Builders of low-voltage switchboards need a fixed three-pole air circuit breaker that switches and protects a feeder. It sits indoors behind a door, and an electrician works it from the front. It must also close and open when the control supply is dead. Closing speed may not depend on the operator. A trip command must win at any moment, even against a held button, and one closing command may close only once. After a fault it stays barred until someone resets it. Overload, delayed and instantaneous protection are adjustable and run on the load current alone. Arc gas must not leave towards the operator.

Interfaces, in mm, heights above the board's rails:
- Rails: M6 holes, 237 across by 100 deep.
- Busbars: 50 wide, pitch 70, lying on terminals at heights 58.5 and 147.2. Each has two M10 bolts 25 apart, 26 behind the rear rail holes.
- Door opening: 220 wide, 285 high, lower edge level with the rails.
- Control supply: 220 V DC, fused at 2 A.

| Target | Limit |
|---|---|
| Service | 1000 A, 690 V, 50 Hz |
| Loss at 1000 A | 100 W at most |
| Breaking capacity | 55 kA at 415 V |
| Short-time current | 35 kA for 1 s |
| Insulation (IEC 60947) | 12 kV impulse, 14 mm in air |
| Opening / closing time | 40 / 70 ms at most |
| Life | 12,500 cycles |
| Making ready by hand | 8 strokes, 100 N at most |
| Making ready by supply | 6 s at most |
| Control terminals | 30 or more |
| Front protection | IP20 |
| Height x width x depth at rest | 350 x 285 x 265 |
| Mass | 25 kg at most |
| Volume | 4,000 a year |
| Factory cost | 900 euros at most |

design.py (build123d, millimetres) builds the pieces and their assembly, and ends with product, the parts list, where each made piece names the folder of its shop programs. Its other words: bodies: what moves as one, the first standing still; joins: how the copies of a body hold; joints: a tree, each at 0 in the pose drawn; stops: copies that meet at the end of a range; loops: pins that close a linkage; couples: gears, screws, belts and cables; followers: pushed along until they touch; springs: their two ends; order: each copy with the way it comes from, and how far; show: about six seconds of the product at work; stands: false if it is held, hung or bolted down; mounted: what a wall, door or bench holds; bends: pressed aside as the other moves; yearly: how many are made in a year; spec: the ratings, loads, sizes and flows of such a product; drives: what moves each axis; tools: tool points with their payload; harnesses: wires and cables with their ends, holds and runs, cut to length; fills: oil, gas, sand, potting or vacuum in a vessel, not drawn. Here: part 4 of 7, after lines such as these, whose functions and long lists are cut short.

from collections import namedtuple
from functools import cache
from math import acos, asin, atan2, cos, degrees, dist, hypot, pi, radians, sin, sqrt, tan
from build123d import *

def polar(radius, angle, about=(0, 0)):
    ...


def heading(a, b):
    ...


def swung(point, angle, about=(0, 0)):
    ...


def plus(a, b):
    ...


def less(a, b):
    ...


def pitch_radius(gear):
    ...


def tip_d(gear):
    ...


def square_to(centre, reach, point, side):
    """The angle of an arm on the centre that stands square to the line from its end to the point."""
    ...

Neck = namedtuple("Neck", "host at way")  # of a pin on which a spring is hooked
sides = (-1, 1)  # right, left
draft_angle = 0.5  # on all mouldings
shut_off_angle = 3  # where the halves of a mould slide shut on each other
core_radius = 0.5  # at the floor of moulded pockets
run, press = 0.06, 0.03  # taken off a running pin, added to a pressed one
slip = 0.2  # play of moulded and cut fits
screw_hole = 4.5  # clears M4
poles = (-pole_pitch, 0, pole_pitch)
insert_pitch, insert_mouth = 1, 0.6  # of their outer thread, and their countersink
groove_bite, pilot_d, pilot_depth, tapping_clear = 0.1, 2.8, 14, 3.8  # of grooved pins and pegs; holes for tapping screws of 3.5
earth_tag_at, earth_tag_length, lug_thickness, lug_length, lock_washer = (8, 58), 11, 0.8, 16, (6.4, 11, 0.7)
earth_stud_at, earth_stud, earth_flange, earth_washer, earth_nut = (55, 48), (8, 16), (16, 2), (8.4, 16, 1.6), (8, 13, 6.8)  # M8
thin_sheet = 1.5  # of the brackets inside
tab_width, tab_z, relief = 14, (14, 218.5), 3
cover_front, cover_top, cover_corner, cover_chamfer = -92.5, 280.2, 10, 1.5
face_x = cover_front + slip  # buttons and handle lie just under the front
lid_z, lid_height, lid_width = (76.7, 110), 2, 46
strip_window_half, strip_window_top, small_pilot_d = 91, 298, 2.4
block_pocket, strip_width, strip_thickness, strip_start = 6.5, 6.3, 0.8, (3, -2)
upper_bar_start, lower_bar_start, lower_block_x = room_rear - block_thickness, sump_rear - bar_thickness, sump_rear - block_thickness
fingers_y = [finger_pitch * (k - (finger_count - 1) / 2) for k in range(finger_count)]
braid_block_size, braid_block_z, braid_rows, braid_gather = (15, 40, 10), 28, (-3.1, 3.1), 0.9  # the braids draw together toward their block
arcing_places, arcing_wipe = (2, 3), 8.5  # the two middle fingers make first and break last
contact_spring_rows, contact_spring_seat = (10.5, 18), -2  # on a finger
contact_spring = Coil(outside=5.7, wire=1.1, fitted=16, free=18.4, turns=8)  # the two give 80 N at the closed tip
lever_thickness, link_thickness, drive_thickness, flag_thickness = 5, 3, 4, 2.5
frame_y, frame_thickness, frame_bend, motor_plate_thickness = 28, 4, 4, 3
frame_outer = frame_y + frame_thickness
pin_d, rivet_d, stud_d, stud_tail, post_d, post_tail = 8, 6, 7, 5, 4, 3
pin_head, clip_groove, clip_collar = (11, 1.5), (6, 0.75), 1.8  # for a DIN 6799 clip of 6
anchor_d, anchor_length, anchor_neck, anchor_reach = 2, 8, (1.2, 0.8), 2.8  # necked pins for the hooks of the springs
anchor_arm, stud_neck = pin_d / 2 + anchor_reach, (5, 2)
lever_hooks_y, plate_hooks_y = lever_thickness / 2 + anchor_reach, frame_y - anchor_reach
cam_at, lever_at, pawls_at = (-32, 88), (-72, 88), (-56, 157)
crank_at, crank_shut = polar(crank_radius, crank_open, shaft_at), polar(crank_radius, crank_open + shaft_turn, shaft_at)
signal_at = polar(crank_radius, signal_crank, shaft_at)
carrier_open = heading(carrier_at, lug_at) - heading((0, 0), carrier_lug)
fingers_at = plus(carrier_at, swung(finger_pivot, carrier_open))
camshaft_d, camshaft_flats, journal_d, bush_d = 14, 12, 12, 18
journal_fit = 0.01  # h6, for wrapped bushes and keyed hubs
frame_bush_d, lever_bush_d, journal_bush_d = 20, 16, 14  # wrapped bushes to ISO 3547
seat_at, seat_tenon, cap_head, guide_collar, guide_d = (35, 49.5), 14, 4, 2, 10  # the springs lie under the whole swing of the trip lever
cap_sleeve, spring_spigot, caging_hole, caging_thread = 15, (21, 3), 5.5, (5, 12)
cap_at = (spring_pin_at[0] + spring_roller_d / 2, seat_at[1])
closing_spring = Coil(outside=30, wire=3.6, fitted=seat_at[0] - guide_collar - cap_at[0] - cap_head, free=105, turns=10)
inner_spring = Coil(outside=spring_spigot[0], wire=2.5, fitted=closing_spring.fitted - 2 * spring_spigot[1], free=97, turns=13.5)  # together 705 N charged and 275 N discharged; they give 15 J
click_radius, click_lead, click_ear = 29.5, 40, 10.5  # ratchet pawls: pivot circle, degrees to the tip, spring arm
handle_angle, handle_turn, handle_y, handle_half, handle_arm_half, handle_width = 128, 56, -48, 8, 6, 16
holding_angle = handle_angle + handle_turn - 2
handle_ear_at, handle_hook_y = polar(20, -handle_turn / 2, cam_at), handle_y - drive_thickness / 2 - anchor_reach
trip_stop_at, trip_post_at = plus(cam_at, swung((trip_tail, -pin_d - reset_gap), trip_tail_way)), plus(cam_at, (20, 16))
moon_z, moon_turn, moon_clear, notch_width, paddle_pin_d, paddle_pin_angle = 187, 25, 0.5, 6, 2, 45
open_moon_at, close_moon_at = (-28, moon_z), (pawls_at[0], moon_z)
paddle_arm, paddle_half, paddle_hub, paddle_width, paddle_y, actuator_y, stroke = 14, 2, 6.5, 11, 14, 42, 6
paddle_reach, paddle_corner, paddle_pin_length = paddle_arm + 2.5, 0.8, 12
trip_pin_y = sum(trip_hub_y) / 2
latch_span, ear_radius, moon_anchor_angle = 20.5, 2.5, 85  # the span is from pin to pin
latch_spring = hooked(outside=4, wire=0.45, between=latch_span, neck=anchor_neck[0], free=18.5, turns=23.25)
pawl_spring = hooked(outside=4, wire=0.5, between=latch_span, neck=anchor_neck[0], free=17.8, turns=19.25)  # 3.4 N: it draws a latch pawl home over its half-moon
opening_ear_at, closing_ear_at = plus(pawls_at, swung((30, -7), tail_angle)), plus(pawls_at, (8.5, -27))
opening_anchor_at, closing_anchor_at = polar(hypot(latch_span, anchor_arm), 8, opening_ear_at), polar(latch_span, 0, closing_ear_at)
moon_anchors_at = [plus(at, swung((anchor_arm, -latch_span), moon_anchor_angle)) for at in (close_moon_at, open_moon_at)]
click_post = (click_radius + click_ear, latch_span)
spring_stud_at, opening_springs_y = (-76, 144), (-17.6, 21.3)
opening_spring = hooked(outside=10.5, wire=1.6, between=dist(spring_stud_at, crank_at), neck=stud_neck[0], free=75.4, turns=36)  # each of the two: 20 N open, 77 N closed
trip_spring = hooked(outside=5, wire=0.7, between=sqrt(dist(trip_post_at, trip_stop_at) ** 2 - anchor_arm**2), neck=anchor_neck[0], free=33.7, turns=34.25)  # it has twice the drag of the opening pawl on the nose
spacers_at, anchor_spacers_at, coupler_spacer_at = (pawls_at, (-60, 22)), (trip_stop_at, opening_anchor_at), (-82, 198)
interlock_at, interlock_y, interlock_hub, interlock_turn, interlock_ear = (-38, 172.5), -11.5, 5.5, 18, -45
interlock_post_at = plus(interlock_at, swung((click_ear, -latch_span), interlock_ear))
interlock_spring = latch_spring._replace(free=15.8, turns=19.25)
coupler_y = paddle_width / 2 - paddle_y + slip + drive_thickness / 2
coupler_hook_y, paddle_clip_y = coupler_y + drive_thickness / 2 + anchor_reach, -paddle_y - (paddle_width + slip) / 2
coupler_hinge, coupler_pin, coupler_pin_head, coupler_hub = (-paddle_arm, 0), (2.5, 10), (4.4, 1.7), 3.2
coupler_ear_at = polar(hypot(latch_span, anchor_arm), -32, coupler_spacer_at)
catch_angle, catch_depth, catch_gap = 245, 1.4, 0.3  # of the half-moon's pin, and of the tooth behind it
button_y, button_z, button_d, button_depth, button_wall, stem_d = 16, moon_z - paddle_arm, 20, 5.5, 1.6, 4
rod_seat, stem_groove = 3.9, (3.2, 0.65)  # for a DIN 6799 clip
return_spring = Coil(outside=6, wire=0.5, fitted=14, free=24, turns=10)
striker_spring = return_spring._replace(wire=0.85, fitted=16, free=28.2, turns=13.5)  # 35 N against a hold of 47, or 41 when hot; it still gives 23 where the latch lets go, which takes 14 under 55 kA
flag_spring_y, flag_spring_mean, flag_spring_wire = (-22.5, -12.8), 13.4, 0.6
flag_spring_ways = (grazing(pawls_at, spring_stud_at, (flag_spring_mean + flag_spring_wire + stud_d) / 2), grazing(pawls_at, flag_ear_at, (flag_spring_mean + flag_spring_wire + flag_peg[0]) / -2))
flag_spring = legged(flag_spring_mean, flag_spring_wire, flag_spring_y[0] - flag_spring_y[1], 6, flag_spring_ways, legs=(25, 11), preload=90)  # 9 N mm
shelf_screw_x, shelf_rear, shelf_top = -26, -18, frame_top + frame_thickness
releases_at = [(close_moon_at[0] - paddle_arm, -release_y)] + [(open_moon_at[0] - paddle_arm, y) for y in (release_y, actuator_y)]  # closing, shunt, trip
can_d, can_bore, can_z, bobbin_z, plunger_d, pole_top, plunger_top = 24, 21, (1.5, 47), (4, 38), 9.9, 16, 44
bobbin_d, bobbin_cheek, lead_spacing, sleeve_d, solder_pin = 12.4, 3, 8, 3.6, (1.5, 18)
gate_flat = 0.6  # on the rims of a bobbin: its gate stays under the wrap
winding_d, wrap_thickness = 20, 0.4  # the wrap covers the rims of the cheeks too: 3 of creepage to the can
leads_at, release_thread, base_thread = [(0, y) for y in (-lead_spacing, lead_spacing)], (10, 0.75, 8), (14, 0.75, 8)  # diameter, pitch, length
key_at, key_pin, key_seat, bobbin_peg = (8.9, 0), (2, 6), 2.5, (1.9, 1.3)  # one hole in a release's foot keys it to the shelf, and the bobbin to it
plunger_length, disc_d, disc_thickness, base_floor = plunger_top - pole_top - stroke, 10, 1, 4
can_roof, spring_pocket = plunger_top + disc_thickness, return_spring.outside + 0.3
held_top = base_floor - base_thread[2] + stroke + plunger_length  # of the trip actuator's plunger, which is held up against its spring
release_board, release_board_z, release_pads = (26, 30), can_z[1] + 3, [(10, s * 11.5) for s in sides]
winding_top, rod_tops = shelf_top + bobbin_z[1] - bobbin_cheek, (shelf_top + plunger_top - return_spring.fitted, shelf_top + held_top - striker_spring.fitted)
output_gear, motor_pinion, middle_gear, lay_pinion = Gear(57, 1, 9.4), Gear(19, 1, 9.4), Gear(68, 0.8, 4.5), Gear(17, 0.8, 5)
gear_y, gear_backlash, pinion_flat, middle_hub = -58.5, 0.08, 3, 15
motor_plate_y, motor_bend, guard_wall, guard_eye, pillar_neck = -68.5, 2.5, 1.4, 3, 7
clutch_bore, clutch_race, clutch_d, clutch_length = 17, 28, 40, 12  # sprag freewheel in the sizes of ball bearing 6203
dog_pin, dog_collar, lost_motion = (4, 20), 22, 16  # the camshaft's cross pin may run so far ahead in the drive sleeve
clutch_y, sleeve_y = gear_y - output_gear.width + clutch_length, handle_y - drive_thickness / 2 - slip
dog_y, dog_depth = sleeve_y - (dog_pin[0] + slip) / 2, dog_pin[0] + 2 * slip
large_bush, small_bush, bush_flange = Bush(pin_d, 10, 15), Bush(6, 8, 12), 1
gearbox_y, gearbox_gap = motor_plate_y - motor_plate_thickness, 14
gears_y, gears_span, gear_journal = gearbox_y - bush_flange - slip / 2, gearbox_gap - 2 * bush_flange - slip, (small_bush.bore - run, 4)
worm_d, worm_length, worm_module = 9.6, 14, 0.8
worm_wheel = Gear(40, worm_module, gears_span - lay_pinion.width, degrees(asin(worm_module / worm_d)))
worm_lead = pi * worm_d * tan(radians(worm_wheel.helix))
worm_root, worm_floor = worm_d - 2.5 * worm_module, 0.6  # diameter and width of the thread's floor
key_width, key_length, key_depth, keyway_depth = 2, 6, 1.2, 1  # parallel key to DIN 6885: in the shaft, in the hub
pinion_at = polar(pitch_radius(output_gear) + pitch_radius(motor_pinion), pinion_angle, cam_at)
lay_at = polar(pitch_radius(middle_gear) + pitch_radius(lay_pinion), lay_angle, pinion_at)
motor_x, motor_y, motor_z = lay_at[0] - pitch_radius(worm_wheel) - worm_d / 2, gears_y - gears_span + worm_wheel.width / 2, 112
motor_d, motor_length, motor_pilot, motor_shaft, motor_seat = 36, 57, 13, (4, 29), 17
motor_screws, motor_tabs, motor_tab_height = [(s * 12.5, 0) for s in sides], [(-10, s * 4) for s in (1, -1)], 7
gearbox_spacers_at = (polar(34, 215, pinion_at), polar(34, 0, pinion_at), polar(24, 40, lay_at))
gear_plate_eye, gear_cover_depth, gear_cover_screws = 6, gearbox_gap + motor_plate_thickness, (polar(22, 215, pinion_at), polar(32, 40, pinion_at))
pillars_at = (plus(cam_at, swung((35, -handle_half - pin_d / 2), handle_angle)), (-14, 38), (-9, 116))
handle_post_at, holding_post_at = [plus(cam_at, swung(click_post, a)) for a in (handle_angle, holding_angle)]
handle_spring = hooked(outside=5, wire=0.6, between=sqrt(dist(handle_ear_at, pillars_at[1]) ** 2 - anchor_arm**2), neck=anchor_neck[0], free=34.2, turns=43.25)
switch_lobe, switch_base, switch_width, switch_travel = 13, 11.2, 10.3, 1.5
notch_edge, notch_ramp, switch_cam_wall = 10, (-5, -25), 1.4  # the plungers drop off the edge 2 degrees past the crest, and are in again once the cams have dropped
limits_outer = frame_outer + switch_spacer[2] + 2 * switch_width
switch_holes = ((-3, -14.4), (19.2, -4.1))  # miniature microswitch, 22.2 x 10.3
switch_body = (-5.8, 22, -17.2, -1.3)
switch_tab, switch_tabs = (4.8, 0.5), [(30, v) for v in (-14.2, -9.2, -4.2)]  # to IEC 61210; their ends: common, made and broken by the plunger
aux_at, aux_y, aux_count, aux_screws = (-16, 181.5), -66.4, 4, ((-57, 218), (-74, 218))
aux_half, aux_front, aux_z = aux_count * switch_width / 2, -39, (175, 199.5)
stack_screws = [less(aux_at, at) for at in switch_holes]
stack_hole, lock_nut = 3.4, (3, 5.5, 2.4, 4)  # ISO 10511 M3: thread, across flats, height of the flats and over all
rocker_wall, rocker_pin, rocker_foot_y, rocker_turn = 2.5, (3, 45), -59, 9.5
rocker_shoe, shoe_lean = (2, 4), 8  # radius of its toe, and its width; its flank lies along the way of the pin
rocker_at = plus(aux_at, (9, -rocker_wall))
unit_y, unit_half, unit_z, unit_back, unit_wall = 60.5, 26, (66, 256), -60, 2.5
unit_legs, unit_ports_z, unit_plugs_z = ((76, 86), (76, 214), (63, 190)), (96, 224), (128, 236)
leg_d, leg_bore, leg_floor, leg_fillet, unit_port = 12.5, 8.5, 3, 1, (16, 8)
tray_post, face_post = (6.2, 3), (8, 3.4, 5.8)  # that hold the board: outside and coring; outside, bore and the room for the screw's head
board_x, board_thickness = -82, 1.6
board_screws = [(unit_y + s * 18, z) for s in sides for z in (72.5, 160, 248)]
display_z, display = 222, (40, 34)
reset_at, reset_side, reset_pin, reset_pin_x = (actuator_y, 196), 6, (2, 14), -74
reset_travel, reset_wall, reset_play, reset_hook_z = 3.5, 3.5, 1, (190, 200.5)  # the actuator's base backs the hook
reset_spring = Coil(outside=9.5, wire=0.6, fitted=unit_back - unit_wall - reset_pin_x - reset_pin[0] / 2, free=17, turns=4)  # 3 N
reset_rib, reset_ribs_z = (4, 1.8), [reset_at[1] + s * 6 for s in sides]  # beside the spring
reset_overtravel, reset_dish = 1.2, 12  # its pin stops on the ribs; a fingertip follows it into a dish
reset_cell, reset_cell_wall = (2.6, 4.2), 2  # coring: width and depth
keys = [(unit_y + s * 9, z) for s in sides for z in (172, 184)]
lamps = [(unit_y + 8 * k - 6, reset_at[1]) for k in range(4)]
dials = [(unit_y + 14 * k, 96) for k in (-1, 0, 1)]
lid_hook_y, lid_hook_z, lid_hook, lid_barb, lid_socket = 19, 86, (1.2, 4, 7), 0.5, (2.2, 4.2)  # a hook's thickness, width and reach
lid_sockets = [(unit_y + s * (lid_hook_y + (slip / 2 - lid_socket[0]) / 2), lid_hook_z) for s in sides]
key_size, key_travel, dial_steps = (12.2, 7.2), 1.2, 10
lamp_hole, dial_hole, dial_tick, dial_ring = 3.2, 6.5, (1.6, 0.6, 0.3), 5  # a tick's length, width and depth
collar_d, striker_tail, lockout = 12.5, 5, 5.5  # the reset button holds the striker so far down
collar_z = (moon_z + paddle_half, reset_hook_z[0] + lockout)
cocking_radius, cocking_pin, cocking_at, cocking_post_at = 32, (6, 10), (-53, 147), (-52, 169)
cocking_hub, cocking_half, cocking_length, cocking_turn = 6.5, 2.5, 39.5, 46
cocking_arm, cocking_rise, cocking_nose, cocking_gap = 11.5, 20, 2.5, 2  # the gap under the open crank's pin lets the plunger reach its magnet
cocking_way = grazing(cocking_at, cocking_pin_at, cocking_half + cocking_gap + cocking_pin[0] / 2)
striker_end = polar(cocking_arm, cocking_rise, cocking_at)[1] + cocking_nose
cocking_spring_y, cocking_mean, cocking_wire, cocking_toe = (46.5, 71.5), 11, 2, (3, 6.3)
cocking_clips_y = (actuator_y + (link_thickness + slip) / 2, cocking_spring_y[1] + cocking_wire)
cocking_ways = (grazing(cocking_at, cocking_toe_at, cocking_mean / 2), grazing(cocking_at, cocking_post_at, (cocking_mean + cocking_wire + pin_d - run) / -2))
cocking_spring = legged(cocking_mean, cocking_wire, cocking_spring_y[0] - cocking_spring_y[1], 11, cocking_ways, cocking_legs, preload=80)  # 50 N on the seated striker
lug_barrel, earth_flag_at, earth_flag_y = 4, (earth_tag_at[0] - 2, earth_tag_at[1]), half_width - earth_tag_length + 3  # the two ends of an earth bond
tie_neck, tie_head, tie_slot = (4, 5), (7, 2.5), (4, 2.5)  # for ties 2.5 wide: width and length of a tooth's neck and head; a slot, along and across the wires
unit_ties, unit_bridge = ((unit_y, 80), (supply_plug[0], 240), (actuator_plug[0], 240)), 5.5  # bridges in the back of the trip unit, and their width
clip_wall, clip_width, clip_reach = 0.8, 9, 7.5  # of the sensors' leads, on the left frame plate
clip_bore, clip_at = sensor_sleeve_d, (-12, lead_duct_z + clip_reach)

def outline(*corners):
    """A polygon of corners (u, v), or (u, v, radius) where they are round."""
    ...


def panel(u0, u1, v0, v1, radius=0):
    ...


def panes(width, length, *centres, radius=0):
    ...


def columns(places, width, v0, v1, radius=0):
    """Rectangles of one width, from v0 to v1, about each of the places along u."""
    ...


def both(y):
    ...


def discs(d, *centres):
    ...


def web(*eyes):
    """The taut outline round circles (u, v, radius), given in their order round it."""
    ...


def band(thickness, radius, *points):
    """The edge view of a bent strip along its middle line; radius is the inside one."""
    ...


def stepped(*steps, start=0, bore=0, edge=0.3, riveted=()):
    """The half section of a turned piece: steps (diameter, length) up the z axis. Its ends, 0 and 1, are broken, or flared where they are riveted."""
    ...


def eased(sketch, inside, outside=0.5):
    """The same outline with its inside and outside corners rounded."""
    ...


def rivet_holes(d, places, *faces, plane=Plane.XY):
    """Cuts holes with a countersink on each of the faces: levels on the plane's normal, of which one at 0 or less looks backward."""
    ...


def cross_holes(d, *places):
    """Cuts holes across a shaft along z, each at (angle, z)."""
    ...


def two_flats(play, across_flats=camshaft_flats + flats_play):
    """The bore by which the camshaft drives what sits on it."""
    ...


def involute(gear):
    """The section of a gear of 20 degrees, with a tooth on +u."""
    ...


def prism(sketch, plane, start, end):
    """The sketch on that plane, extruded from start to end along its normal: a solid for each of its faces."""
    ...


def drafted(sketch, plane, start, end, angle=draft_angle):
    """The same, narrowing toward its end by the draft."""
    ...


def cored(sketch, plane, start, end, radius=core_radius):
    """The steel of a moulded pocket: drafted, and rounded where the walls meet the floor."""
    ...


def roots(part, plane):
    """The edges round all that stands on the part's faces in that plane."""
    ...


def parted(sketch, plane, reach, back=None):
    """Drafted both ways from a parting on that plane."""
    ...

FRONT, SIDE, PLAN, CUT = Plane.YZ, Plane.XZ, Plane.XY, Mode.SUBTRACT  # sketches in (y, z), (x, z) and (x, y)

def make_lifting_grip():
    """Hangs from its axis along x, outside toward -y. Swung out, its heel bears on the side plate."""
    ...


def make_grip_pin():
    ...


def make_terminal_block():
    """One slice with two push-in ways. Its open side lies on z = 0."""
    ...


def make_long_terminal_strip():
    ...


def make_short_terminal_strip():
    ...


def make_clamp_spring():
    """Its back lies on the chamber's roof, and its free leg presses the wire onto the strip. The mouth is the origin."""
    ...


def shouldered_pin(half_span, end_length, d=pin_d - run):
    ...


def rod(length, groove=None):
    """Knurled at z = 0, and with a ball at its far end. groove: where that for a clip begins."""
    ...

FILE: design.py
def make_release_bobbin():
    """Two sleeves lead its solder pins through the can, and a peg stands in the key hole of the foot."""
    low, high = bobbin_z
    bore, tube, rim = (plunger_d + slip) / 2, bobbin_d / 2, winding_d / 2
    lean, taper = 0.1, 0.2  # draft of cheeks and bore
    with BuildPart() as bobbin:
        revolve(SIDE * outline((bore + taper, low), (rim, low), (rim, low + bobbin_cheek - lean), (tube, low + bobbin_cheek), (tube, high - bobbin_cheek),
                               (rim, high - bobbin_cheek + lean), (rim, high), (bore + taper, high), (bore, (low + high) / 2)), Axis.Z)
        split(bisect_by=Plane.YZ.offset(gate_flat - rim))
        add(drafted(discs(sleeve_d, *leads_at), PLAN, high, release_board_z, 1) + drafted(discs(bobbin_peg[0], key_at), PLAN, low, low - bobbin_peg[1]))
        add(drafted(discs(solder_pin[0] + 0.3, *leads_at), PLAN, release_board_z, high - bobbin_cheek), mode=CUT)
    return bobbin.part


def make_release_board():
    """Gives the winding full current for 0.1 s, and then chops it down to what holds."""
    with BuildPart() as board:
        extrude(panes(*release_board, radius=2), board_thickness)
        with Locations(*leads_at):
            Hole((solder_pin[0] + slip) / 2)
    return board.part


def make_release_winding():
    with BuildPart() as winding:
        revolve(stepped((winding_d, bobbin_z[1] - bobbin_z[0] - 2 * bobbin_cheek), start=bobbin_z[0] + bobbin_cheek, bore=bobbin_d, edge=0), Axis.Z)
    return winding.part


def make_release_wrap():
    with BuildPart() as wrap:
        revolve(stepped((winding_d + 2 * wrap_thickness, bobbin_z[1] - bobbin_z[0]), start=bobbin_z[0], bore=winding_d, edge=0), Axis.Z)
    return wrap.part


def make_release_plunger():
    """Of the closing and shunt releases; its top is z = 0. A spring holds it up, and the winding draws it down with 18 N or more."""
    with BuildPart() as plunger:
        revolve(stepped((plunger_d, plunger_length), start=-plunger_length, bore=rod_seat, edge=0.1), Axis.Z)
    return plunger.part


def make_held_plunger():
    """Of the trip actuator: the spring in its head drives it down."""
    with BuildPart() as plunger:
        add(make_release_plunger())
        Hole(spring_pocket / 2, striker_spring.fitted)
    return plunger.part


def make_push_rod():
    """Not magnetic; it reaches from the plunger down to the paddle."""
    return rod(rod_tops[0] - moon_z - paddle_half)


def make_striker_rod():
    """Not magnetic; z = 0 is its top. Its collar strikes the trip bar and holds the reset button in; the cocking lever lifts it by its tail."""
    with BuildPart() as striker:
        revolve(stepped((rod_seat + press, rod_tops[-1] - collar_z[1]), (collar_d, collar_z[1] - collar_z[0]), (striker_tail, collar_z[0] - striker_end)), Axis.Z)
    return striker.part


def make_cocking_lever():
    """About its stud, with its tail along u. Closing swings it down clear of the striker; as the poles open, its spring lifts the striker back onto the magnet."""
    nose = (*polar(cocking_arm, cocking_rise - cocking_way), cocking_nose)
    with BuildSketch() as shape:
        Circle(cocking_hub)
        add(web((0, 0, cocking_half), (cocking_length, 0, cocking_half)))
        add(web((nose[0], 0, cocking_half), nose))
    with BuildPart() as lever:
        extrude(eased(shape.sketch, 1), link_thickness / 2, both=True)
        Hole(pin_d / 2)
    return lever.part


def make_cocking_stud():
    """One carries the cocking lever and the coils of its spring, each behind a clip; the spring's far leg leans on the other."""
    body, foot, journal = pin_d - run, actuator_y - link_thickness / 2 - slip / 2 - frame_outer, link_thickness + slip
    mandrel = cocking_clips_y[1] - cocking_clips_y[0] - clip_groove[1]
    with BuildPart() as stud:
        revolve(stepped((rivet_d, frame_thickness), (10, foot), (body, journal), clip_groove, (body, mandrel), clip_groove, (body, clip_collar), start=-frame_thickness, riveted=[0]), Axis.Z)
    return stud.part


def make_reset_button():
    """Its hook leans on the back of the striker's collar. After a trip it springs out over the collar and holds the striker down, which bars closing until it is pressed.

    It never lies under the collar, so a finger on it cannot hinder a trip."""
    lip, shoulder, side = releases_at[2][0] + collar_d / 2, unit_back + reset_travel, reset_side / 2
    throat, inner, (width, depth) = shoulder + reset_wall, collar_d / 2 + reset_play, reset_cell
    boss = reset_pin[0] / 2 + reset_cell_wall
    low, high = [z - reset_at[1] for z in reset_hook_z]
    hook = outline((shoulder, -side - 1, 0.5), (throat, -side - 1, 1), (throat, inner, 3), (lip, inner, 3), (lip, -side - 1, 1), (lip + reset_wall, -side - 1, 1),
                   (lip + reset_wall, inner + reset_wall, 6), (shoulder, inner + reset_wall, 6))
    with BuildPart() as knob:
        add(parted(hook, PLAN, high, low))
        add(prism(panes(reset_side, reset_side, radius=1), FRONT, face_x, shoulder + reset_play))
        for x0, x1 in ((face_x + reset_cell_wall, reset_pin_x - boss), (reset_pin_x + boss, shoulder - slip)):
            add(cored(panel(x0, x1, *both(width / 2), 1), PLAN, -side, depth - side), mode=CUT)
        with Locations((reset_pin_x, 0)):
            Hole(reset_pin[0] / 2)
    return knob.part


def make_release_disc():
    with BuildPart() as disc:
        extrude(discs(disc_d), disc_thickness)
    return disc.part


def make_motor_plate():
    """Its inner face is z = 0. It closes the gear guard, and the motor stands on its flange."""
    t, reach = motor_plate_thickness, motor_plate_y - motor_y
    ledge, front, rear = motor_z - t - motor_bend, motor_x - motor_seat, motor_x + motor_seat
    with BuildPart() as plate:
        extrude(outline((front, 24, 6), (-8, 24, 6), (-0.5, 72, 30), (-0.5, 120, 10), (rear + relief, 131, 5),
                        (rear + relief, ledge - 2, 1.2), (rear, ledge - 2, 1.2), (rear, ledge), (front, ledge)), t)
        for d, places in ((journal_bush_d, [cam_at]), (large_bush.outside, [pinion_at]), (small_bush.outside, [lay_at]), (screw_hole, pillars_at)):
            with Locations(*places):
                Hole(d / 2)
        rivet_holes(rivet_d, gearbox_spacers_at, 0)
        add(prism(band(t, motor_bend, (ledge - 0.1, t / 2), (motor_z - t / 2, t / 2), (motor_z - t / 2, reach + 12)), FRONT, front, rear))
        fillet(plate.edges().filter_by(Axis.Y).group_by(Axis.Z)[-1], 6)
        for d, places in ((motor_pilot + slip / 2, [(0, 0)]), (3.4, motor_screws)):
            add(prism(discs(d, *[plus((motor_x, reach), at) for at in places]), SIDE, -motor_z, t - motor_z), mode=CUT)
    return plate.part


def make_gear_plate():
    with BuildPart() as plate:
        extrude(web(*[(*at, gear_plate_eye) for at in gearbox_spacers_at], (*lay_at, 8)), motor_plate_thickness)
        with Locations(pinion_at, lay_at):
            Hole(small_bush.outside / 2)
        with Locations(*gear_cover_screws):
            Hole(1.5)  # tapped M3
        rivet_holes(rivet_d, gearbox_spacers_at, motor_plate_thickness)
    return plate.part


def round_train(wall):
    """At the rim of the gear cover. Its walls lean for the shut-off in the gap for the motor."""
    low, rear, high = gearbox_spacers_at
    reach = wall + gear_cover_depth * tan(radians(shut_off_angle))
    eye = gear_plate_eye + 0.3 + reach
    return web((*low, eye), (*pinion_at, tip_d(middle_gear) / 2 + 0.7 + reach), (*rear, eye), (*high, eye), (low[0], high[1], eye))


def gear_room():
    with BuildPart() as room:
        add(drafted(round_train(0), PLAN, 0, gear_cover_depth, shut_off_angle))
        fillet(room.faces().sort_by(Axis.Z)[-1].edges(), guard_wall / 2)
    return room.solids()


def make_gear_cover():
    """Keeps the grease round the worm and the gears. Its rim lies on the motor plate, at z = 0, and the motor's flange closes its top."""
    with BuildPart() as cover:
        add(drafted(round_train(guard_wall), PLAN, 0, gear_cover_depth + guard_wall, shut_off_angle))
        fillet(cover.faces().sort_by(Axis.Z)[-1].edges(), guard_wall)
        add(gear_room(), mode=CUT)
        flange = panel(motor_x - motor_d, motor_x + motor_d / 2 + 0.5, motor_z - motor_plate_thickness - motor_bend - 0.5, motor_z + motor_d, 1)
        add(drafted(flange, PLAN, gear_cover_depth + guard_wall, 0), mode=CUT)
        with Locations(*gear_cover_screws):
            Hole(1.7)
    return cover.part


def make_gear_spacer():
    return shouldered_pin(gearbox_gap / 2, motor_plate_thickness, pin_d)


def make_motor_pillar(drilled=True):
    length = -motor_plate_y - frame_outer
    with BuildPart() as pillar:
        revolve(stepped((rivet_d, frame_thickness), (pin_d, length - guard_eye), (pillar_neck, guard_eye), start=-frame_thickness, riveted=[0]), Axis.Z)
        add(prism(discs(4), PLAN, length - 10, length), mode=CUT)
        if drilled:
            cross_holes(anchor_d, (0, -handle_hook_y - frame_outer))
    return pillar.part


def make_output_gear():
    with BuildPart() as gear:
        extrude(involute(output_gear), output_gear.width, dir=(0, 0, 1))
        Hole((clutch_d - press) / 2)
    return gear.part


def dog_slots():
    with BuildSketch() as slots:
        for angle in (0, lost_motion):
            Rectangle(dog_pin[0] + run, 2 * dog_collar, rotation=angle)
    return slots.sketch


def make_drive_sleeve(stock=0, slotted=True):
    """It pushes the camshaft's cross pin over the crest. The spring then throws the pin 5 degrees ahead, and the motor stops within that gap."""
    with BuildPart() as sleeve:
        revolve(stepped((dog_collar, sleeve_y - clutch_y), (clutch_bore + press + 2 * stock, clutch_y - motor_plate_y - slip), bore=journal_d + run - 2 * stock, edge=0), Axis.Z)
        if slotted:
            extrude(dog_slots(), dog_depth, mode=CUT)
    return sleeve.part


def make_gear_guard():
    """A cup over both gears. The shoulders of two pillars hold its rim on the motor plate, at z = 0."""
    floor = motor_plate_y - gear_y - 0.4
    eyes = [less(pillars_at[k], cam_at) for k in (0, 2)]

    def round_gears(gap):
        with BuildSketch() as shape:
            for gear, at in ((output_gear, cam_at), (motor_pinion, pinion_at)):
                add(discs(tip_d(gear) + 2 * gap, less(at, cam_at)))
        return shape.sketch

    with BuildPart() as guard:
        add(drafted(round_gears(1 + guard_wall), PLAN, 0, floor - guard_wall, 1.5))
        for at in eyes:
            extrude(web((0, 0, 9), (*at, pin_d / 2 + guard_wall)), -guard_eye)
        add(drafted(round_gears(1), PLAN, 0, floor, 1.5), mode=CUT)
        fillet(guard.faces().filter_by(PLAN).sort_by(Axis.Z)[1].edges(), guard_wall / 4)
        add(drafted(discs(clutch_d + 1), PLAN, floor, floor - guard_wall), mode=CUT)
        with Locations(*eyes):
            Hole((pillar_neck + slip / 2) / 2)
    return guard.part


def flatted_bore():
    with BuildSketch() as shape:
        Circle(pin_d / 2)
        add(panel(pinion_flat + run / 2, pin_d, *both(pin_d)), mode=CUT)
    return shape.sketch


def make_motor_pinion():
    with BuildPart() as pinion:
        extrude(involute(motor_pinion), motor_pinion.width, dir=(0, 0, 1))
        extrude(flatted_bore(), motor_pinion.width, mode=CUT)
    return pinion.part


def make_middle_gear():
    """Its hub fills the room between the two bushes."""
    with BuildPart() as gear:
        extrude(involute(middle_gear), middle_gear.width, dir=(0, 0, 1))
        extrude(discs(middle_hub), gears_span)
        extrude(flatted_bore(), gears_span, mode=CUT)
    return gear.part


pinion_seats = ((0, motor_pinion.width), (gear_y - gears_y, gear_y - gears_y + gears_span))  # of the motor pinion and the middle gear


def make_pinion_shaft(flatted=True):
    with BuildPart() as shaft:
        revolve(stepped((pin_d - run, pinion_seats[1][1]), gear_journal), Axis.Z)
        if flatted:
            add([solid for seat in pinion_seats for solid in prism(panel(pinion_flat, pin_d, *both(pin_d)), PLAN, *seat)], mode=CUT)
    return shaft.part


def key_outline():
    return web(*[(0, s * (key_length - key_width) / 2, key_width / 2) for s in sides])


def make_lay_shaft(toothed=True):
    """Its pinion is cut on it, from z = 0."""
    with BuildPart() as shaft:
        revolve(stepped(gear_journal, (pin_d - journal_fit, gears_span), gear_journal, start=-gear_journal[1]), Axis.Z)
        extrude(involute(lay_pinion) if toothed else discs(tip_d(lay_pinion)), lay_pinion.width, dir=(0, 0, 1))
        if toothed:
            extrude(Pos(pin_d / 2 - key_depth, 0, gears_y - motor_y) * (FRONT * key_outline()), key_depth, dir=(1, 0, 0), mode=CUT)
    return shaft.part


def make_worm_wheel(toothed=True):
    width = worm_wheel.width
    twist = degrees(width * tan(radians(worm_wheel.helix)) / pitch_radius(worm_wheel))
    with BuildPart() as wheel:
        if toothed:
            add(Solid.extrude_linear_with_rotation(involute(worm_wheel).face().rotate(Axis.Z, -twist / 2), (0, 0, 0), (0, 0, width), twist))
            extrude(panel(0, pin_d / 2 + keyway_depth, *both(key_width / 2)), width, mode=CUT)
        else:
            extrude(discs(tip_d(worm_wheel)), width)
        Hole(pin_d / 2)
    return wheel.part


def make_worm(threaded=True):
    """One right-hand start, with flanks of 20 degrees; at z = 0 its groove faces +x."""
    root, depth, turns = worm_root / 2, 2.5 * worm_module, round(worm_length / worm_lead / 2) + 1
    halves = ((root, worm_floor / 2), (root + depth, worm_floor / 2 + depth * tan(radians(20))))
    with BuildPart() as groove:
        with BuildLine() as path:
            Helix(worm_lead, worm_lead, root)
        sweep(SIDE * outline(*halves, *[(r, -half) for r, half in reversed(halves)]), path.line, is_frenet=True)
    with BuildPart() as worm:
        revolve(stepped((worm_d + 2 * worm_module, worm_length), start=-worm_length / 2, bore=motor_shaft[0] - press, edge=0.8), Axis.Z)
        if threaded:
            for k in range(-turns, turns):
                add(Pos(0, 0, k * worm_lead) * groove.part, mode=CUT)
    return worm.part


def make_switch_bracket():
    """The auxiliary switches are stacked between its cheeks."""
    t, (left_screw, top), (right_screw, _) = thin_sheet, *aux_screws
    right, left = [aux_y + s * (aux_half + t / 2) for s in sides]
    with BuildPart() as bracket:
        add(prism(band(t, t, (aux_front, left), (-t / 2, left), (-t / 2, right), (aux_front, right)), PLAN, *aux_z))
        fillet(bracket.edges().filter_by(Axis.Y).group_by(Axis.X)[0], 3)
        extrude(FRONT * panel(right_screw - 5, left_screw + 5, aux_z[0], top + 5, 3), -t)
        extrude(FRONT * discs(tapping_clear, *aux_screws), -t, mode=CUT)
        for y in (right, left):
            add(prism(discs(stack_hole, *stack_screws) + discs(rocker_pin[0] - press, rocker_at), SIDE, -y - t, t - y), mode=CUT)
    return bracket.part


def make_switch_rocker(drilled=True):
    """About its pin. The pin of the opening pole shaft pushes its shoe aside and runs on along it, and its blade holds all the plungers in; else its tail leans on the switches."""
    half, ear, blade = aux_half - slip, 3.5, aux_at[0] - rocker_at[0] - 3
    (toe, width), v = rocker_shoe, rocker_foot_y - aux_y
    u, sole = less(plus(signal_at, swung((-pin_d / 2 - toe, -1), -shoe_lean)), rocker_at)
    shoe = web((u, sole, toe), (u - sole * tan(radians(shoe_lean)), 0, toe), (u - 0.5, 0, toe))
    tail = (rocker_at[0] - aux_at[0] + switch_body[0] - rocker_wall / 2) / sin(radians(rocker_turn - draft_angle))
    with BuildPart() as rocker:
        for s in sides:
            add(prism(discs(2 * ear), SIDE, s * (half - ear), s * half)[0] & parted(panel(*both(2 * ear), -s * (half - ear), -s * half), PLAN, ear + 1))
        add(drafted(panel(blade, rocker_wall, -half, half), PLAN, 0, rocker_wall) + drafted(panes(rocker_wall, 16, radius=0.5), PLAN, 0, tail))
        add(drafted(outline((blade + 3, v - 8, 1), (blade + 3, v + 8, 1), (u - 3.5, v + 4, 2), (u - 3.5, v - 4, 2)), PLAN, 0, -rocker_wall))
        add(prism(shoe, SIDE, -v - width, width - v)[0] & drafted(panes(-4 * u, width, (0, v)), PLAN, 0, 2 * sole)[0])
        if drilled:
            extrude(SIDE * discs(rocker_pin[0] + slip), aux_half, both=True, mode=CUT)
    return rocker.part


def make_switch_cam():
    """It holds both limit switches in until the rollers have passed the crest; then their plungers drop into its notch."""
    half, wall = (limits_outer - frame_outer) / 2 - 0.3, switch_cam_wall
    with BuildSketch() as shape:
        Circle(switch_lobe)
        add(outline(polar(switch_lobe, notch_ramp[1]), (*polar(switch_base, notch_ramp[0]), 3), (*polar(switch_base, notch_edge), 0.4),
                    *[polar(2 * switch_lobe, angle) for angle in (notch_edge, notch_ramp[1])]), mode=CUT)
        add(two_flats(-run - groove_bite, camshaft_flats + run), mode=CUT)
    with BuildSketch() as coring:
        add(discs(switch_lobe + switch_base - 2 * wall, ((switch_base - switch_lobe) / 2, 0)))
        add(two_flats(2 * wall), mode=CUT)
    with BuildPart() as cam:
        for s in sides:
            add(drafted(shape.sketch, PLAN, 0, s * half, 1))
            add(drafted(coring.sketch, PLAN, s * half, s * wall / 2, 1), mode=CUT)
    return cam.part


def unit_outline(inset=0):
    return panel(unit_y - unit_half + inset, unit_y + unit_half - inset, unit_z[0] + inset, unit_z[1] - inset, max(3 - inset, 1))


def reset_hole(play):
    return panes(reset_side + play, reset_side + play, reset_at, radius=1)


def make_trip_unit_case():
    """A tray on three hollow legs."""
    rim, floor = cover_front + unit_wall, unit_back - unit_wall
    with BuildPart() as tray:
        add(cored(unit_outline(), FRONT, rim, unit_back, unit_wall))
        add(drafted(discs(leg_d, *unit_legs), FRONT, unit_back, 0))
        fillet(roots(tray, FRONT.offset(unit_back)), leg_fillet)
        add(cored(unit_outline(2), FRONT, rim, floor), mode=CUT)
        add(drafted(discs(tray_post[0], *board_screws), FRONT, floor, board_x + board_thickness))
        fillet(roots(tray, FRONT.offset(floor)), core_radius)
        add(drafted(discs(leg_bore, *unit_legs), FRONT, floor, -leg_floor), mode=CUT)
        add(prism(discs(tapping_clear, *unit_legs), FRONT, -leg_floor, 0), mode=CUT)
        add(drafted(discs(small_pilot_d, *board_screws), FRONT, board_x + board_thickness, board_x + 12) + drafted(discs(tray_post[1], *board_screws), FRONT, unit_back, board_x + 13.8), mode=CUT)
        add(prism(panes(*unit_port, *[(unit_y, z) for z in unit_ports_z], radius=2), FRONT, floor, unit_back), mode=CUT)  # they pass the plugs
        add(prism(panes(*reversed(tie_slot), *[(y + s * (unit_bridge + tie_slot[1]) / 2, z) for y, z in unit_ties for s in sides], radius=core_radius), FRONT, floor, unit_back), mode=CUT)
        add(prism(reset_hole(slip), FRONT, floor, unit_back), mode=CUT)
        add(drafted(panes(*reset_rib, *[(reset_at[0], z) for z in reset_ribs_z], radius=core_radius), FRONT, floor, floor - reset_spring.fitted + reset_overtravel))
    return tray.part


def make_trip_unit_face():
    back = cover_front + unit_wall
    with BuildPart() as face:
        add(drafted(unit_outline(), FRONT, back, cover_front))
        add(drafted(discs(face_post[0], *board_screws), FRONT, back, board_x))
        add(drafted(columns([unit_y], 2, keys[0][1] - 5, keys[-1][1] + 5), FRONT, back, board_x - 1))  # presses the keypad on the board
        add(drafted(discs(face_post[1], *board_screws), FRONT, board_x, back), mode=CUT)
        add(prism(discs(face_post[2], *board_screws), FRONT, cover_front, back), mode=CUT)
        with BuildSketch(FRONT.offset(cover_front)):
            add(panes(display[0] - 4, display[1] - 6, (unit_y, display_z), radius=1))
            add(panes(key_size[0] + 0.4, key_size[1] + 0.4, *keys, radius=2))
            add(discs(lamp_hole, *lamps))
            add(reset_hole(slip))
            add(discs(dial_hole, *dials))
        extrude(amount=unit_wall, mode=CUT)
        add(drafted(discs(reset_dish, reset_at), FRONT, cover_front, cover_front + reset_overtravel, 45), mode=CUT)
        # Sockets for the hooks of the lid
        add(drafted(panes(lid_socket[0] + unit_wall, lid_socket[1] + unit_wall, *lid_sockets, radius=1), FRONT, back, cover_front + lid_hook[2]))
        add(drafted(panes(*lid_socket, *lid_sockets), FRONT, cover_front, cover_front + lid_hook[2]), mode=CUT)
        with BuildSketch(FRONT.offset(cover_front)):  # a tick for each step of a dial
            with Locations(*dials), PolarLocations(dial_ring, dial_steps, 90):
                Rectangle(*dial_tick[:2])
        extrude(amount=dial_tick[2], mode=CUT)
    return face.part

def make_trip_board():
    """Its parts stand on the +z side, toward the face; v is the height and u runs to the right."""
    with BuildPart() as board:
        extrude(panel(3 - unit_half, unit_half - 3, 2.5, unit_z[1] - unit_z[0] - 2.5, 1), board_thickness)
        with Locations(*[(unit_y - y, z - unit_z[0]) for y, z in board_screws]):
            Hole(1.6)
        extrude(panes(2 * reset_side, reset_side + 2, (unit_y - reset_at[0] + 2, reset_at[1] - unit_z[0]), radius=1), board_thickness, mode=CUT)
    return board.part


def make_keypad():
    """Each key stands on a thin skirt, and bridges its pads on the board with a conductive pill."""
    back, front = board_x, board_x - 1
    with BuildPart() as mat:
        add(prism(panel(keys[0][0] - 9.5, keys[-1][0] + 9.5, keys[0][1] - 7, keys[-1][1] + 7, 2), FRONT, front, back))
        add(drafted(panes(key_size[0] + 3.4, key_size[1] + 3.4, *keys, radius=3.7), FRONT, front, front - 1.7, 45) + drafted(panes(*key_size, *keys, radius=2), FRONT, front - 1.7, face_x))
        hollow = panes(key_size[0] + 1.8, key_size[1] + 1.8, *keys, radius=2.9)
        add(prism(hollow, FRONT, front, back) + drafted(hollow, FRONT, front, front - key_travel, 45), mode=CUT)
        add(prism(discs(4, *keys), FRONT, front - key_travel, back - key_travel))
    return mat.part


def make_settings_lid():
    """The amber lid over the dials: square at its lower edge, running out to a long curve at the top."""
    low, high, land = *lid_z, 0.8
    thickness, width, reach = lid_hook
    hook = ((0, 0), (reach, 0), (reach + lid_barb, lid_barb), (reach + 2, -lid_barb), (reach + 2, -thickness), (0, -thickness))
    with BuildPart() as lid:
        extrude(SIDE * outline((0, low), (0, high), (-land, high), (-lid_height, high - 3, 11), (-lid_height, low, 1)), lid_width / 2, both=True)
        fillet([e for e in lid.edges() if abs(e.center().Y) > lid_width / 2 - 0.1 and e.center().X < -0.1], 0.5)
        for s in sides:  # two hooks, whose barbs let go under a fingernail
            add(prism(outline(*[(x, s * (lid_hook_y + out)) for x, out in hook]), PLAN, lid_hook_z - width / 2, lid_hook_z + width / 2))
    return lid.part


# ---------------------------------------------------------------- springs and bought parts


def coil(outside, wire, length, *_):
    with BuildPart() as spring:
        revolve(stepped((outside, length), bore=outside - 2 * wire, edge=0), Axis.Z)
    return spring.part


def hooked_coil(outside, wire, length, free, turns):
    """Its length is taken to the middle of the hooks' wire; the first hook lies across y."""
    mean = outside - wire
    with BuildSketch(SIDE) as hook:
        add(discs(outside, (0, mean / 2)))
        add(discs(mean - wire, (0, mean / 2)), mode=CUT)
        add(panel(-outside, outside, 0, 0.7 * mean), mode=Mode.INTERSECT)
        add(columns([mean / 2], 0.9 * wire, mean / 2, mean))
    with BuildPart() as spring:
        revolve(stepped((outside, length - 2 * mean + wire), start=mean - wire / 2, bore=mean - wire, edge=0), Axis.Z)
        for end in (Location(), Location((0, 0, length), (180, 0, -360 * (turns % 1)))):
            extrude(end * hook.sketch, wire / 2, both=True)
    return spring.part


def leg_tips(spring):
    """Where each leg of a torsion spring leaves the coil, and where it ends."""
    radius, (first, second), end = spring.mean / 2, spring.legs, spring.pitch * spring.wrap / 360
    return [Vector(radius, v, 0) for v in (0, -first)], [Vector(*swung((radius, v), spring.wrap), end) for v in (0, second)]


def legged_coil(spring, toe=None):
    """It is wound toward -z. toe: bend radius and length of the end of its first leg, which is bent toward +z."""
    (root, tip), far_leg = leg_tips(spring)
    wall, end = spring.wire + run, far_leg[0].Z
    with BuildLine() as near:
        if toe:
            FilletPolyline(root, tip, tip + (0, 0, toe[1]), radius=toe[0])
        else:
            Line(root, tip)
    with BuildLine() as far:
        Line(*far_leg)
    with BuildPart() as wound:
        revolve(stepped((spring.mean + wall, wall - end), start=end - wall / 2, bore=spring.mean - wall, edge=0), Axis.Z)
        for leg in (near.wire(), far.wire()):
            sweep(Plane(leg @ 0, z_dir=leg % 0) * discs(spring.wire), leg)
    return wound.part


def make_cocking_spring():
    return legged_coil(cocking_spring, cocking_toe)


def make_flag_spring():
    return legged_coil(flag_spring)


def make_closing_spring():
    return coil(*closing_spring)


def make_inner_closing_spring():
    return coil(*inner_spring)


def make_opening_spring():
    return hooked_coil(*opening_spring)


def make_contact_spring():
    return coil(*contact_spring)


def make_trip_lever_spring():
    return hooked_coil(*trip_spring)


def make_handle_spring():
    return hooked_coil(*handle_spring)


def make_pawl_spring():
    return hooked_coil(*pawl_spring)


def make_latch_spring():
    return hooked_coil(*latch_spring)


def make_interlock_spring():
    return hooked_coil(*interlock_spring)


def make_return_spring():
    return coil(*return_spring)


def make_striker_spring():
    return coil(*striker_spring)


def make_reset_spring():
    return coil(*reset_spring)


def make_ring(bore, outside, length):
    with BuildPart() as ring:
        revolve(stepped((outside, length), bore=bore, edge=0), Axis.Z)
    return ring.part


def make_insert(insert):
    with BuildPart() as bush:
        revolve(stepped((insert.outside, insert.length), bore=insert.thread, edge=0), Axis.Z)
        chamfer(bush.faces().sort_by(Axis.Z)[0].inner_wires()[0].edges(), insert_mouth)
    return bush.part


def make_flanged_bush(bush):
    """Its flange lies on z = 0."""
    with BuildPart() as bearing:
        revolve(stepped((bush.outside + press, motor_plate_thickness), (bush.flange, bush_flange), start=-motor_plate_thickness, bore=bush.bore + press, edge=0.2), Axis.Z)
    return bearing.part


def make_parallel_key():
    with BuildPart() as key:
        extrude(FRONT * key_outline(), key_width, dir=(1, 0, 0))
    return key.part


def make_nut(d, across_flats, thickness):
    with BuildPart() as nut:
        revolve(stepped((across_flats / cos(radians(30)), thickness), bore=d, edge=min(d / 9, thickness / 5)), Axis.Z)
        with BuildSketch():
            RegularPolygon(across_flats / 2, 6, major_radius=False)
        extrude(amount=thickness, mode=Mode.INTERSECT)
    return nut.part


def make_dowel(d, length):
    with BuildPart() as pin:
        revolve(stepped((d, length), edge=d / 10), Axis.Z)
    return pin.part


def make_lock_nut(d, across_flats, flats_height, thickness):
    with BuildPart() as nut:
        add(make_nut(d, across_flats, flats_height))
        revolve(stepped((across_flats - d / 10, thickness), bore=d, edge=0.4), Axis.Z)
    return nut.part


def make_cross_pin(d, length):
    """Its grooves swell its middle third."""
    with BuildPart() as pin:
        revolve(stepped(*[(d + swell, length / 3) for swell in (0, groove_bite, 0)], start=-length / 2), Axis.Z)
    return pin.part


def make_grooved_pin(d, length, seat):
    """Its grooves swell it over the length of the seat."""
    with BuildPart() as pin:
        revolve(stepped((d + groove_bite, seat), (d, length - seat)), Axis.Z)
    return pin.part


def make_coupler_pin():
    """Its round head lies on z = 0, and its grooves swell its far half."""
    (d, length), (head_d, head_height) = coupler_pin, coupler_pin_head
    with BuildPart() as pin:
        revolve(stepped((d + groove_bite, length / 2), (d, length / 2), start=-length, edge=0), Axis.Z)
        revolve(SIDE * outline((0, 0), (head_d / 2, 0), (head_d / 2, head_height, head_height - slip), (0, head_height)), Axis.Z)
    return pin.part


def make_spring_anchor():
    """Its grooved half is driven in, up to z = 0."""
    half, below = anchor_length / 2, anchor_reach - anchor_neck[1] / 2
    with BuildPart() as pin:
        revolve(stepped((anchor_d + groove_bite, half), (anchor_d, below), anchor_neck, (anchor_d, half - below - anchor_neck[1]), start=-half, edge=0.2), Axis.Z)
    return pin.part


def make_e_clip(groove, outside, thickness):
    """Open toward +u."""
    with BuildPart() as clip:
        with BuildSketch():
            Circle(outside / 2)
            Circle(groove / 2, mode=CUT)
            add(panel(0, outside, -0.42 * groove, 0.42 * groove), mode=CUT)
        extrude(amount=thickness)
    return clip.part


def make_socket_screw(d, length, head_d, head_height, key, crown=0.5):
    with BuildPart() as screw:
        revolve(SIDE * outline((0, -length), (d / 2 - 0.5, -length), (d / 2, 0.5 - length), (d / 2, 0), (head_d / 2, 0), (head_d / 2, head_height, crown), (0, head_height)), Axis.Z)
        with BuildSketch(PLAN.offset(head_height)):
            RegularPolygon(key / 2, 6, major_radius=False)
        extrude(amount=-0.55 * head_height, mode=CUT)
    return screw.part


def make_countersunk_screw(length):
    """ISO 10642 M4."""
    with BuildPart() as screw:
        revolve(SIDE * outline((0, -length), (1.6, -length), (2, 0.4 - length), (2, -2.48), (4.48, 0), (0, 0)), Axis.Z)
        with BuildSketch():
            RegularPolygon(1.25, 6, major_radius=False)
        extrude(amount=-1.8, mode=CUT)
    return screw.part


def make_pan_screw(d, length, head_d, head_height, point=0.4):
    with BuildPart() as screw:
        revolve(SIDE * outline((0, -length), (max(d / 2 - point, 0.3), -length), (d / 2, point - length), (d / 2, 0), (head_d / 2, 0), (head_d / 2, head_height, 0.55 * head_height), (0, head_height)), Axis.Z)
        with BuildSketch(PLAN.offset(head_height)):
            Rectangle(d, d / 5)
            Rectangle(d / 5, d)
        extrude(amount=-0.55 * head_height, mode=CUT)
    return screw.part


def make_tapping_screw(d, length):
    return make_pan_screw(d, length, 1.9 * d, 0.83 * d, 0.8 * d)


def make_ring_lug():
    """DIN 46234 for M6 and 2.5 mm2; its barrel points to +u."""
    with BuildPart() as lug:
        extrude(web((0, 0, 5.5), (lug_length - 4, 0, 1.4)), lug_thickness)
        add(prism(discs(lug_barrel, (0, lug_barrel / 2)), FRONT, lug_length - 5, lug_length))
        add(prism(discs(2.3, (0, lug_barrel / 2)), FRONT, lug_length - 5, lug_length), mode=CUT)
        Hole(3.25)
    return lug.part


def make_earth_tag():
    """A tab 6.3 x 0.8 to IEC 61210 on a foot that is stud-welded."""
    with BuildPart() as tag:
        extrude(panes(8, 8, radius=1), strip_thickness)
        extrude(panes(strip_width, strip_thickness), earth_tag_length)
    return tag.part


def make_earth_stud():
    """The lug of the switchboard's earth lead lies on its flange."""
    with BuildPart() as stud:
        revolve(stepped(earth_flange, earth_stud, edge=0.6), Axis.Z)
    return stud.part


def make_wire_clip():
    """About its screw; its loop lies toward +x."""
    loop = (clip_reach, clip_bore / 2 + clip_wall)
    with BuildPart() as clip:
        with BuildSketch(SIDE):
            add(panel(-clip_reach / 2, clip_reach, 0, 2 * clip_wall))
            add(discs(clip_bore + 2 * clip_wall, loop))
            add(discs(clip_bore, loop), mode=CUT)
        extrude(amount=clip_width / 2, both=True)
        Hole(screw_hole / 2)
    return clip.part


def make_motor():
    """Its mounting face is z = 0."""
    with BuildPart() as motor:
        revolve(stepped((motor_pilot, motor_plate_thickness), (motor_d, motor_length), (motor_pilot, 3), start=-motor_plate_thickness, edge=0.5), Axis.Z)
        fillet(motor.edges().filter_by(GeomType.CIRCLE).group_by(SortBy.RADIUS)[-1], 1.5)
        add(prism(panes(*reversed(switch_tab), *motor_tabs), PLAN, motor_length, motor_length + motor_tab_height))
        add(prism(discs(motor_shaft[0] + run), PLAN, -motor_plate_thickness, motor_length) + prism(discs(3, *motor_screws), PLAN, 0, 4), mode=CUT)
    return motor.part


def make_microswitch():
    """The top of its pressed plunger is the origin."""
    with BuildPart() as switch:
        extrude(panel(*switch_body, 2), switch_width / 2, both=True)
        for end, v in switch_tabs:
            extrude(panel(switch_body[1], end, v - switch_tab[1] / 2, v + switch_tab[1] / 2), switch_tab[0] / 2, both=True)
        add(prism(discs(4.1), SIDE, 1, 7), mode=CUT)
        with Locations(*switch_holes):
            Hole(1.55)
    return switch.part


def make_switch_plunger(d, length):
    """Its domed top is the origin."""
    with BuildPart() as plunger:
        revolve(SIDE * outline((0, -length), (d / 2, -length), (d / 2, 0, 0.45 * d), (0, 0)), Axis.Z)
    return plunger.part


def make_display():
    """It stands on its header and on two feet."""
    stand = 2
    with BuildPart() as module:
        extrude(panes(14, 2, (0, 2 - display[1] / 2)), stand)
        extrude(panes(4, 4, *[(s * 16, 14) for s in sides]), stand)
        add(prism(panes(*display), PLAN, stand, board_x - cover_front - unit_wall - slip))
    return module.part


def make_lamp():
    with BuildPart() as lamp:
        revolve(SIDE * outline((0, 0), (2.2, 0), (2.2, 6), (1.5, 6), (1.5, 10.2, 1.4), (0, 10.2)), Axis.Z)
    return lamp.part


def make_dial_switch():
    with BuildPart() as switch:
        extrude(panes(10, 10), 5)
        add(prism(discs(6.1), PLAN, 1, 5), mode=CUT)
    return switch.part


def make_dial():
    with BuildPart() as rotor:
        revolve(stepped((6, 9), start=1), Axis.Z)
        add(prism(panel(-0.4, 0.4, -2, 3), PLAN, 9, 10), mode=CUT)
    return rotor.part


# ---------------------------------------------------------------- places


def spot(point, y):
    return (point[0], y, point[1])


def across(point, y, turn=0):
    """A piece drawn in the mechanism's plane: its z axis points to the right side."""
    return Location(Plane(spot(point, y), (1, 0, 0), (0, -1, 0))) * Rot(0, 0, turn)


def outward(point, y, side):
    return Location(Plane(spot(point, y), (1, 0, 0), (0, side, 0)))


def forward(x, y, z):
    return Location(Plane((x, y, z), (0, -1, 0), (-1, 0, 0)))


def rearward(x, y, z):
    return Location(Plane((x, y, z), (0, 1, 0), (1, 0, 0)))


def toward(start, end):
    return Location(Plane(start, Vector(0, 1, 0).cross(Vector(end) - Vector(start)), Vector(end) - Vector(start)))


def span(a, inset, b, length, y):
    """The two ends of a spring that lies on the line from a to b."""
    return [spot(polar(reach, heading(a, b), a), y) for reach in (inset, inset + length)]


def face_pin(host, point, y, side):
    """A pin whose neck is at y, and which points to that side."""
    return Neck(host, Vector(spot(point, y)), Vector(0, side, 0))


def radial_pin(host, centre, reach, angle, y):
    return Neck(host, Vector(spot(polar(reach, angle, centre), y)), Vector(spot(polar(1, angle), 0)))


def hook_ends(spring, first, second):
    middle, way = (first.at + second.at) / 2, (second.at - first.at).normalized()
    return [tuple(middle + way * s * spring.fitted / 2) for s in sides]


def hung(spring, first, second):
    way = second.at - first.at
    return Location(Plane(hook_ends(spring, first, second)[0], first.way.cross(way), way))


def on_finger(point):
    return plus(fingers_at, swung(point, carrier_open))


all_fingers_y = [pole + y for pole in poles for y in fingers_y]
arcing_fingers_y = [pole + fingers_y[k] for pole in poles for k in arcing_places]
main_fingers_y = [y for y in all_fingers_y if y not in arcing_fingers_y]
braid_block_x = lower_block_x - braid_block_size[0] / 2
holding_y, driving_y = -frame_outer - 0.3 - lever_thickness / 2, handle_y + drive_thickness / 2 + 0.3 + lever_thickness / 2
clicks = ((holding_angle, holding_y), (handle_angle, driving_y))
paddle_pins = ((close_moon_at, catch_angle + 180, pin_d / 2, coupler_y), (open_moon_at, paddle_pin_angle, paddle_pin_length / 2, trip_pin_y))

# The ends of the springs, and the bodies that hold them
closing_spring_ends = span(seat_at, guide_collar, cap_at, closing_spring.fitted, 0)
inner_spring_ends = span(seat_at, guide_collar + spring_spigot[1], cap_at, inner_spring.fitted, 0)
opening_necks = [(face_pin(stud, spring_stud_at, y, -s), face_pin("Main crank pin-1", crank_at, y, s)) for stud, y, s in zip(("Spring stud-1", "Short spring stud-1"), opening_springs_y, sides)]
spacer_turns = (square_to(trip_stop_at, anchor_arm, trip_post_at, -1), square_to(opening_anchor_at, anchor_arm, opening_ear_at, 1))
pillar_turn, coupler_spacer_turn = square_to(pillars_at[1], anchor_arm, handle_ear_at, -1), square_to(coupler_spacer_at, anchor_arm, coupler_ear_at, 1)
trip_necks = (radial_pin("Anchor spacer-1", trip_stop_at, anchor_arm, spacer_turns[0], lever_hooks_y), face_pin("Trip lever-1", trip_post_at, lever_hooks_y, 1))
handle_necks = (radial_pin("Motor pillar-2", pillars_at[1], anchor_arm, pillar_turn, handle_hook_y), face_pin("Handle plate-1", handle_ear_at, handle_hook_y, -1))
contact_springs_ends = [[spot(on_finger((contact_spring_seat - back, row)), y) for back in (contact_spring.fitted, 0)] for y in all_fingers_y for row in contact_spring_rows]
pawl_necks = [
    (radial_pin("Anchor spacer-2", opening_anchor_at, anchor_arm, spacer_turns[1], lever_hooks_y), face_pin("Opening pawl-1", opening_ear_at, lever_hooks_y, 1)),
    (face_pin("Right frame plate-1", closing_anchor_at, -plate_hooks_y, 1), radial_pin("Closing pawl-1", closing_ear_at, 0, 90, -plate_hooks_y)),
]
latch_necks = [
    (face_pin("Right frame plate-1", holding_post_at, holding_y, -1), radial_pin("Ratchet pawl-1", cam_at, click_post[0], holding_angle, holding_y)),
    (face_pin("Handle plate-1", handle_post_at, driving_y, 1), radial_pin("Ratchet pawl-2", cam_at, click_post[0], handle_angle, driving_y)),
    (face_pin("Left frame plate-1", moon_anchors_at[0], plate_hooks_y, -1), radial_pin("Closing half-moon-1", close_moon_at, anchor_arm, moon_anchor_angle, plate_hooks_y)),
    (face_pin("Right frame plate-1", moon_anchors_at[1], -plate_hooks_y, 1), radial_pin("Opening half-moon-1", open_moon_at, anchor_arm, moon_anchor_angle, -plate_hooks_y)),
    (radial_pin("Coupler spacer-1", coupler_spacer_at, anchor_arm, coupler_spacer_turn, coupler_hook_y), face_pin("Closing coupler-1", coupler_ear_at, coupler_hook_y, 1)),
]
interlock_necks = (face_pin("Right frame plate-1", interlock_post_at, -plate_hooks_y, 1), radial_pin("Closing interlock-1", interlock_at, click_ear, interlock_ear, -plate_hooks_y))
anchors = [neck for necks in (trip_necks, handle_necks, *pawl_necks, *latch_necks, interlock_necks) for neck in necks]
releases = ("closing release", "shunt release", "trip actuator")
return_springs = [
    *[("frame", name, [(face_x + button_depth + reach, s * button_y, button_z) for reach in (return_spring.fitted, 0)]) for name, s in zip(("close button", "open button"), sides)],
    *[("frame", name, [(*at, shelf_top + pole_top + stroke - drop) for drop in (return_spring.fitted, 0)]) for name, at in zip(releases[:2], releases_at[:2])],
]
striker_spring_ends = [(*releases_at[2], z) for z in (shelf_top + held_top, rod_tops[-1])]
reset_spring_ends = [(unit_back - unit_wall - reach, *reset_at) for reach in (0, reset_spring.fitted)]
on_cocking_spring, on_flag_spring = across(cocking_at, cocking_spring_y[0], cocking_ways[0] + 90), across(pawls_at, flag_spring_y[0], flag_spring_ways[0] + 90)
cocking_spring_ends, flag_spring_ends = [[tuple((place * Pos(tip)).position) for _, tip in leg_tips(spring)] for place, spring in ((on_cocking_spring, cocking_spring), (on_flag_spring, flag_spring))]

if __name__ == "__main__":
    origin = Location()
    lifting_grip, grip_pin = make_lifting_grip(), make_grip_pin()
    terminal_block, long_strip, short_strip, clamp_spring = make_terminal_block(), make_long_terminal_strip(), make_short_terminal_strip(), make_clamp_spring()
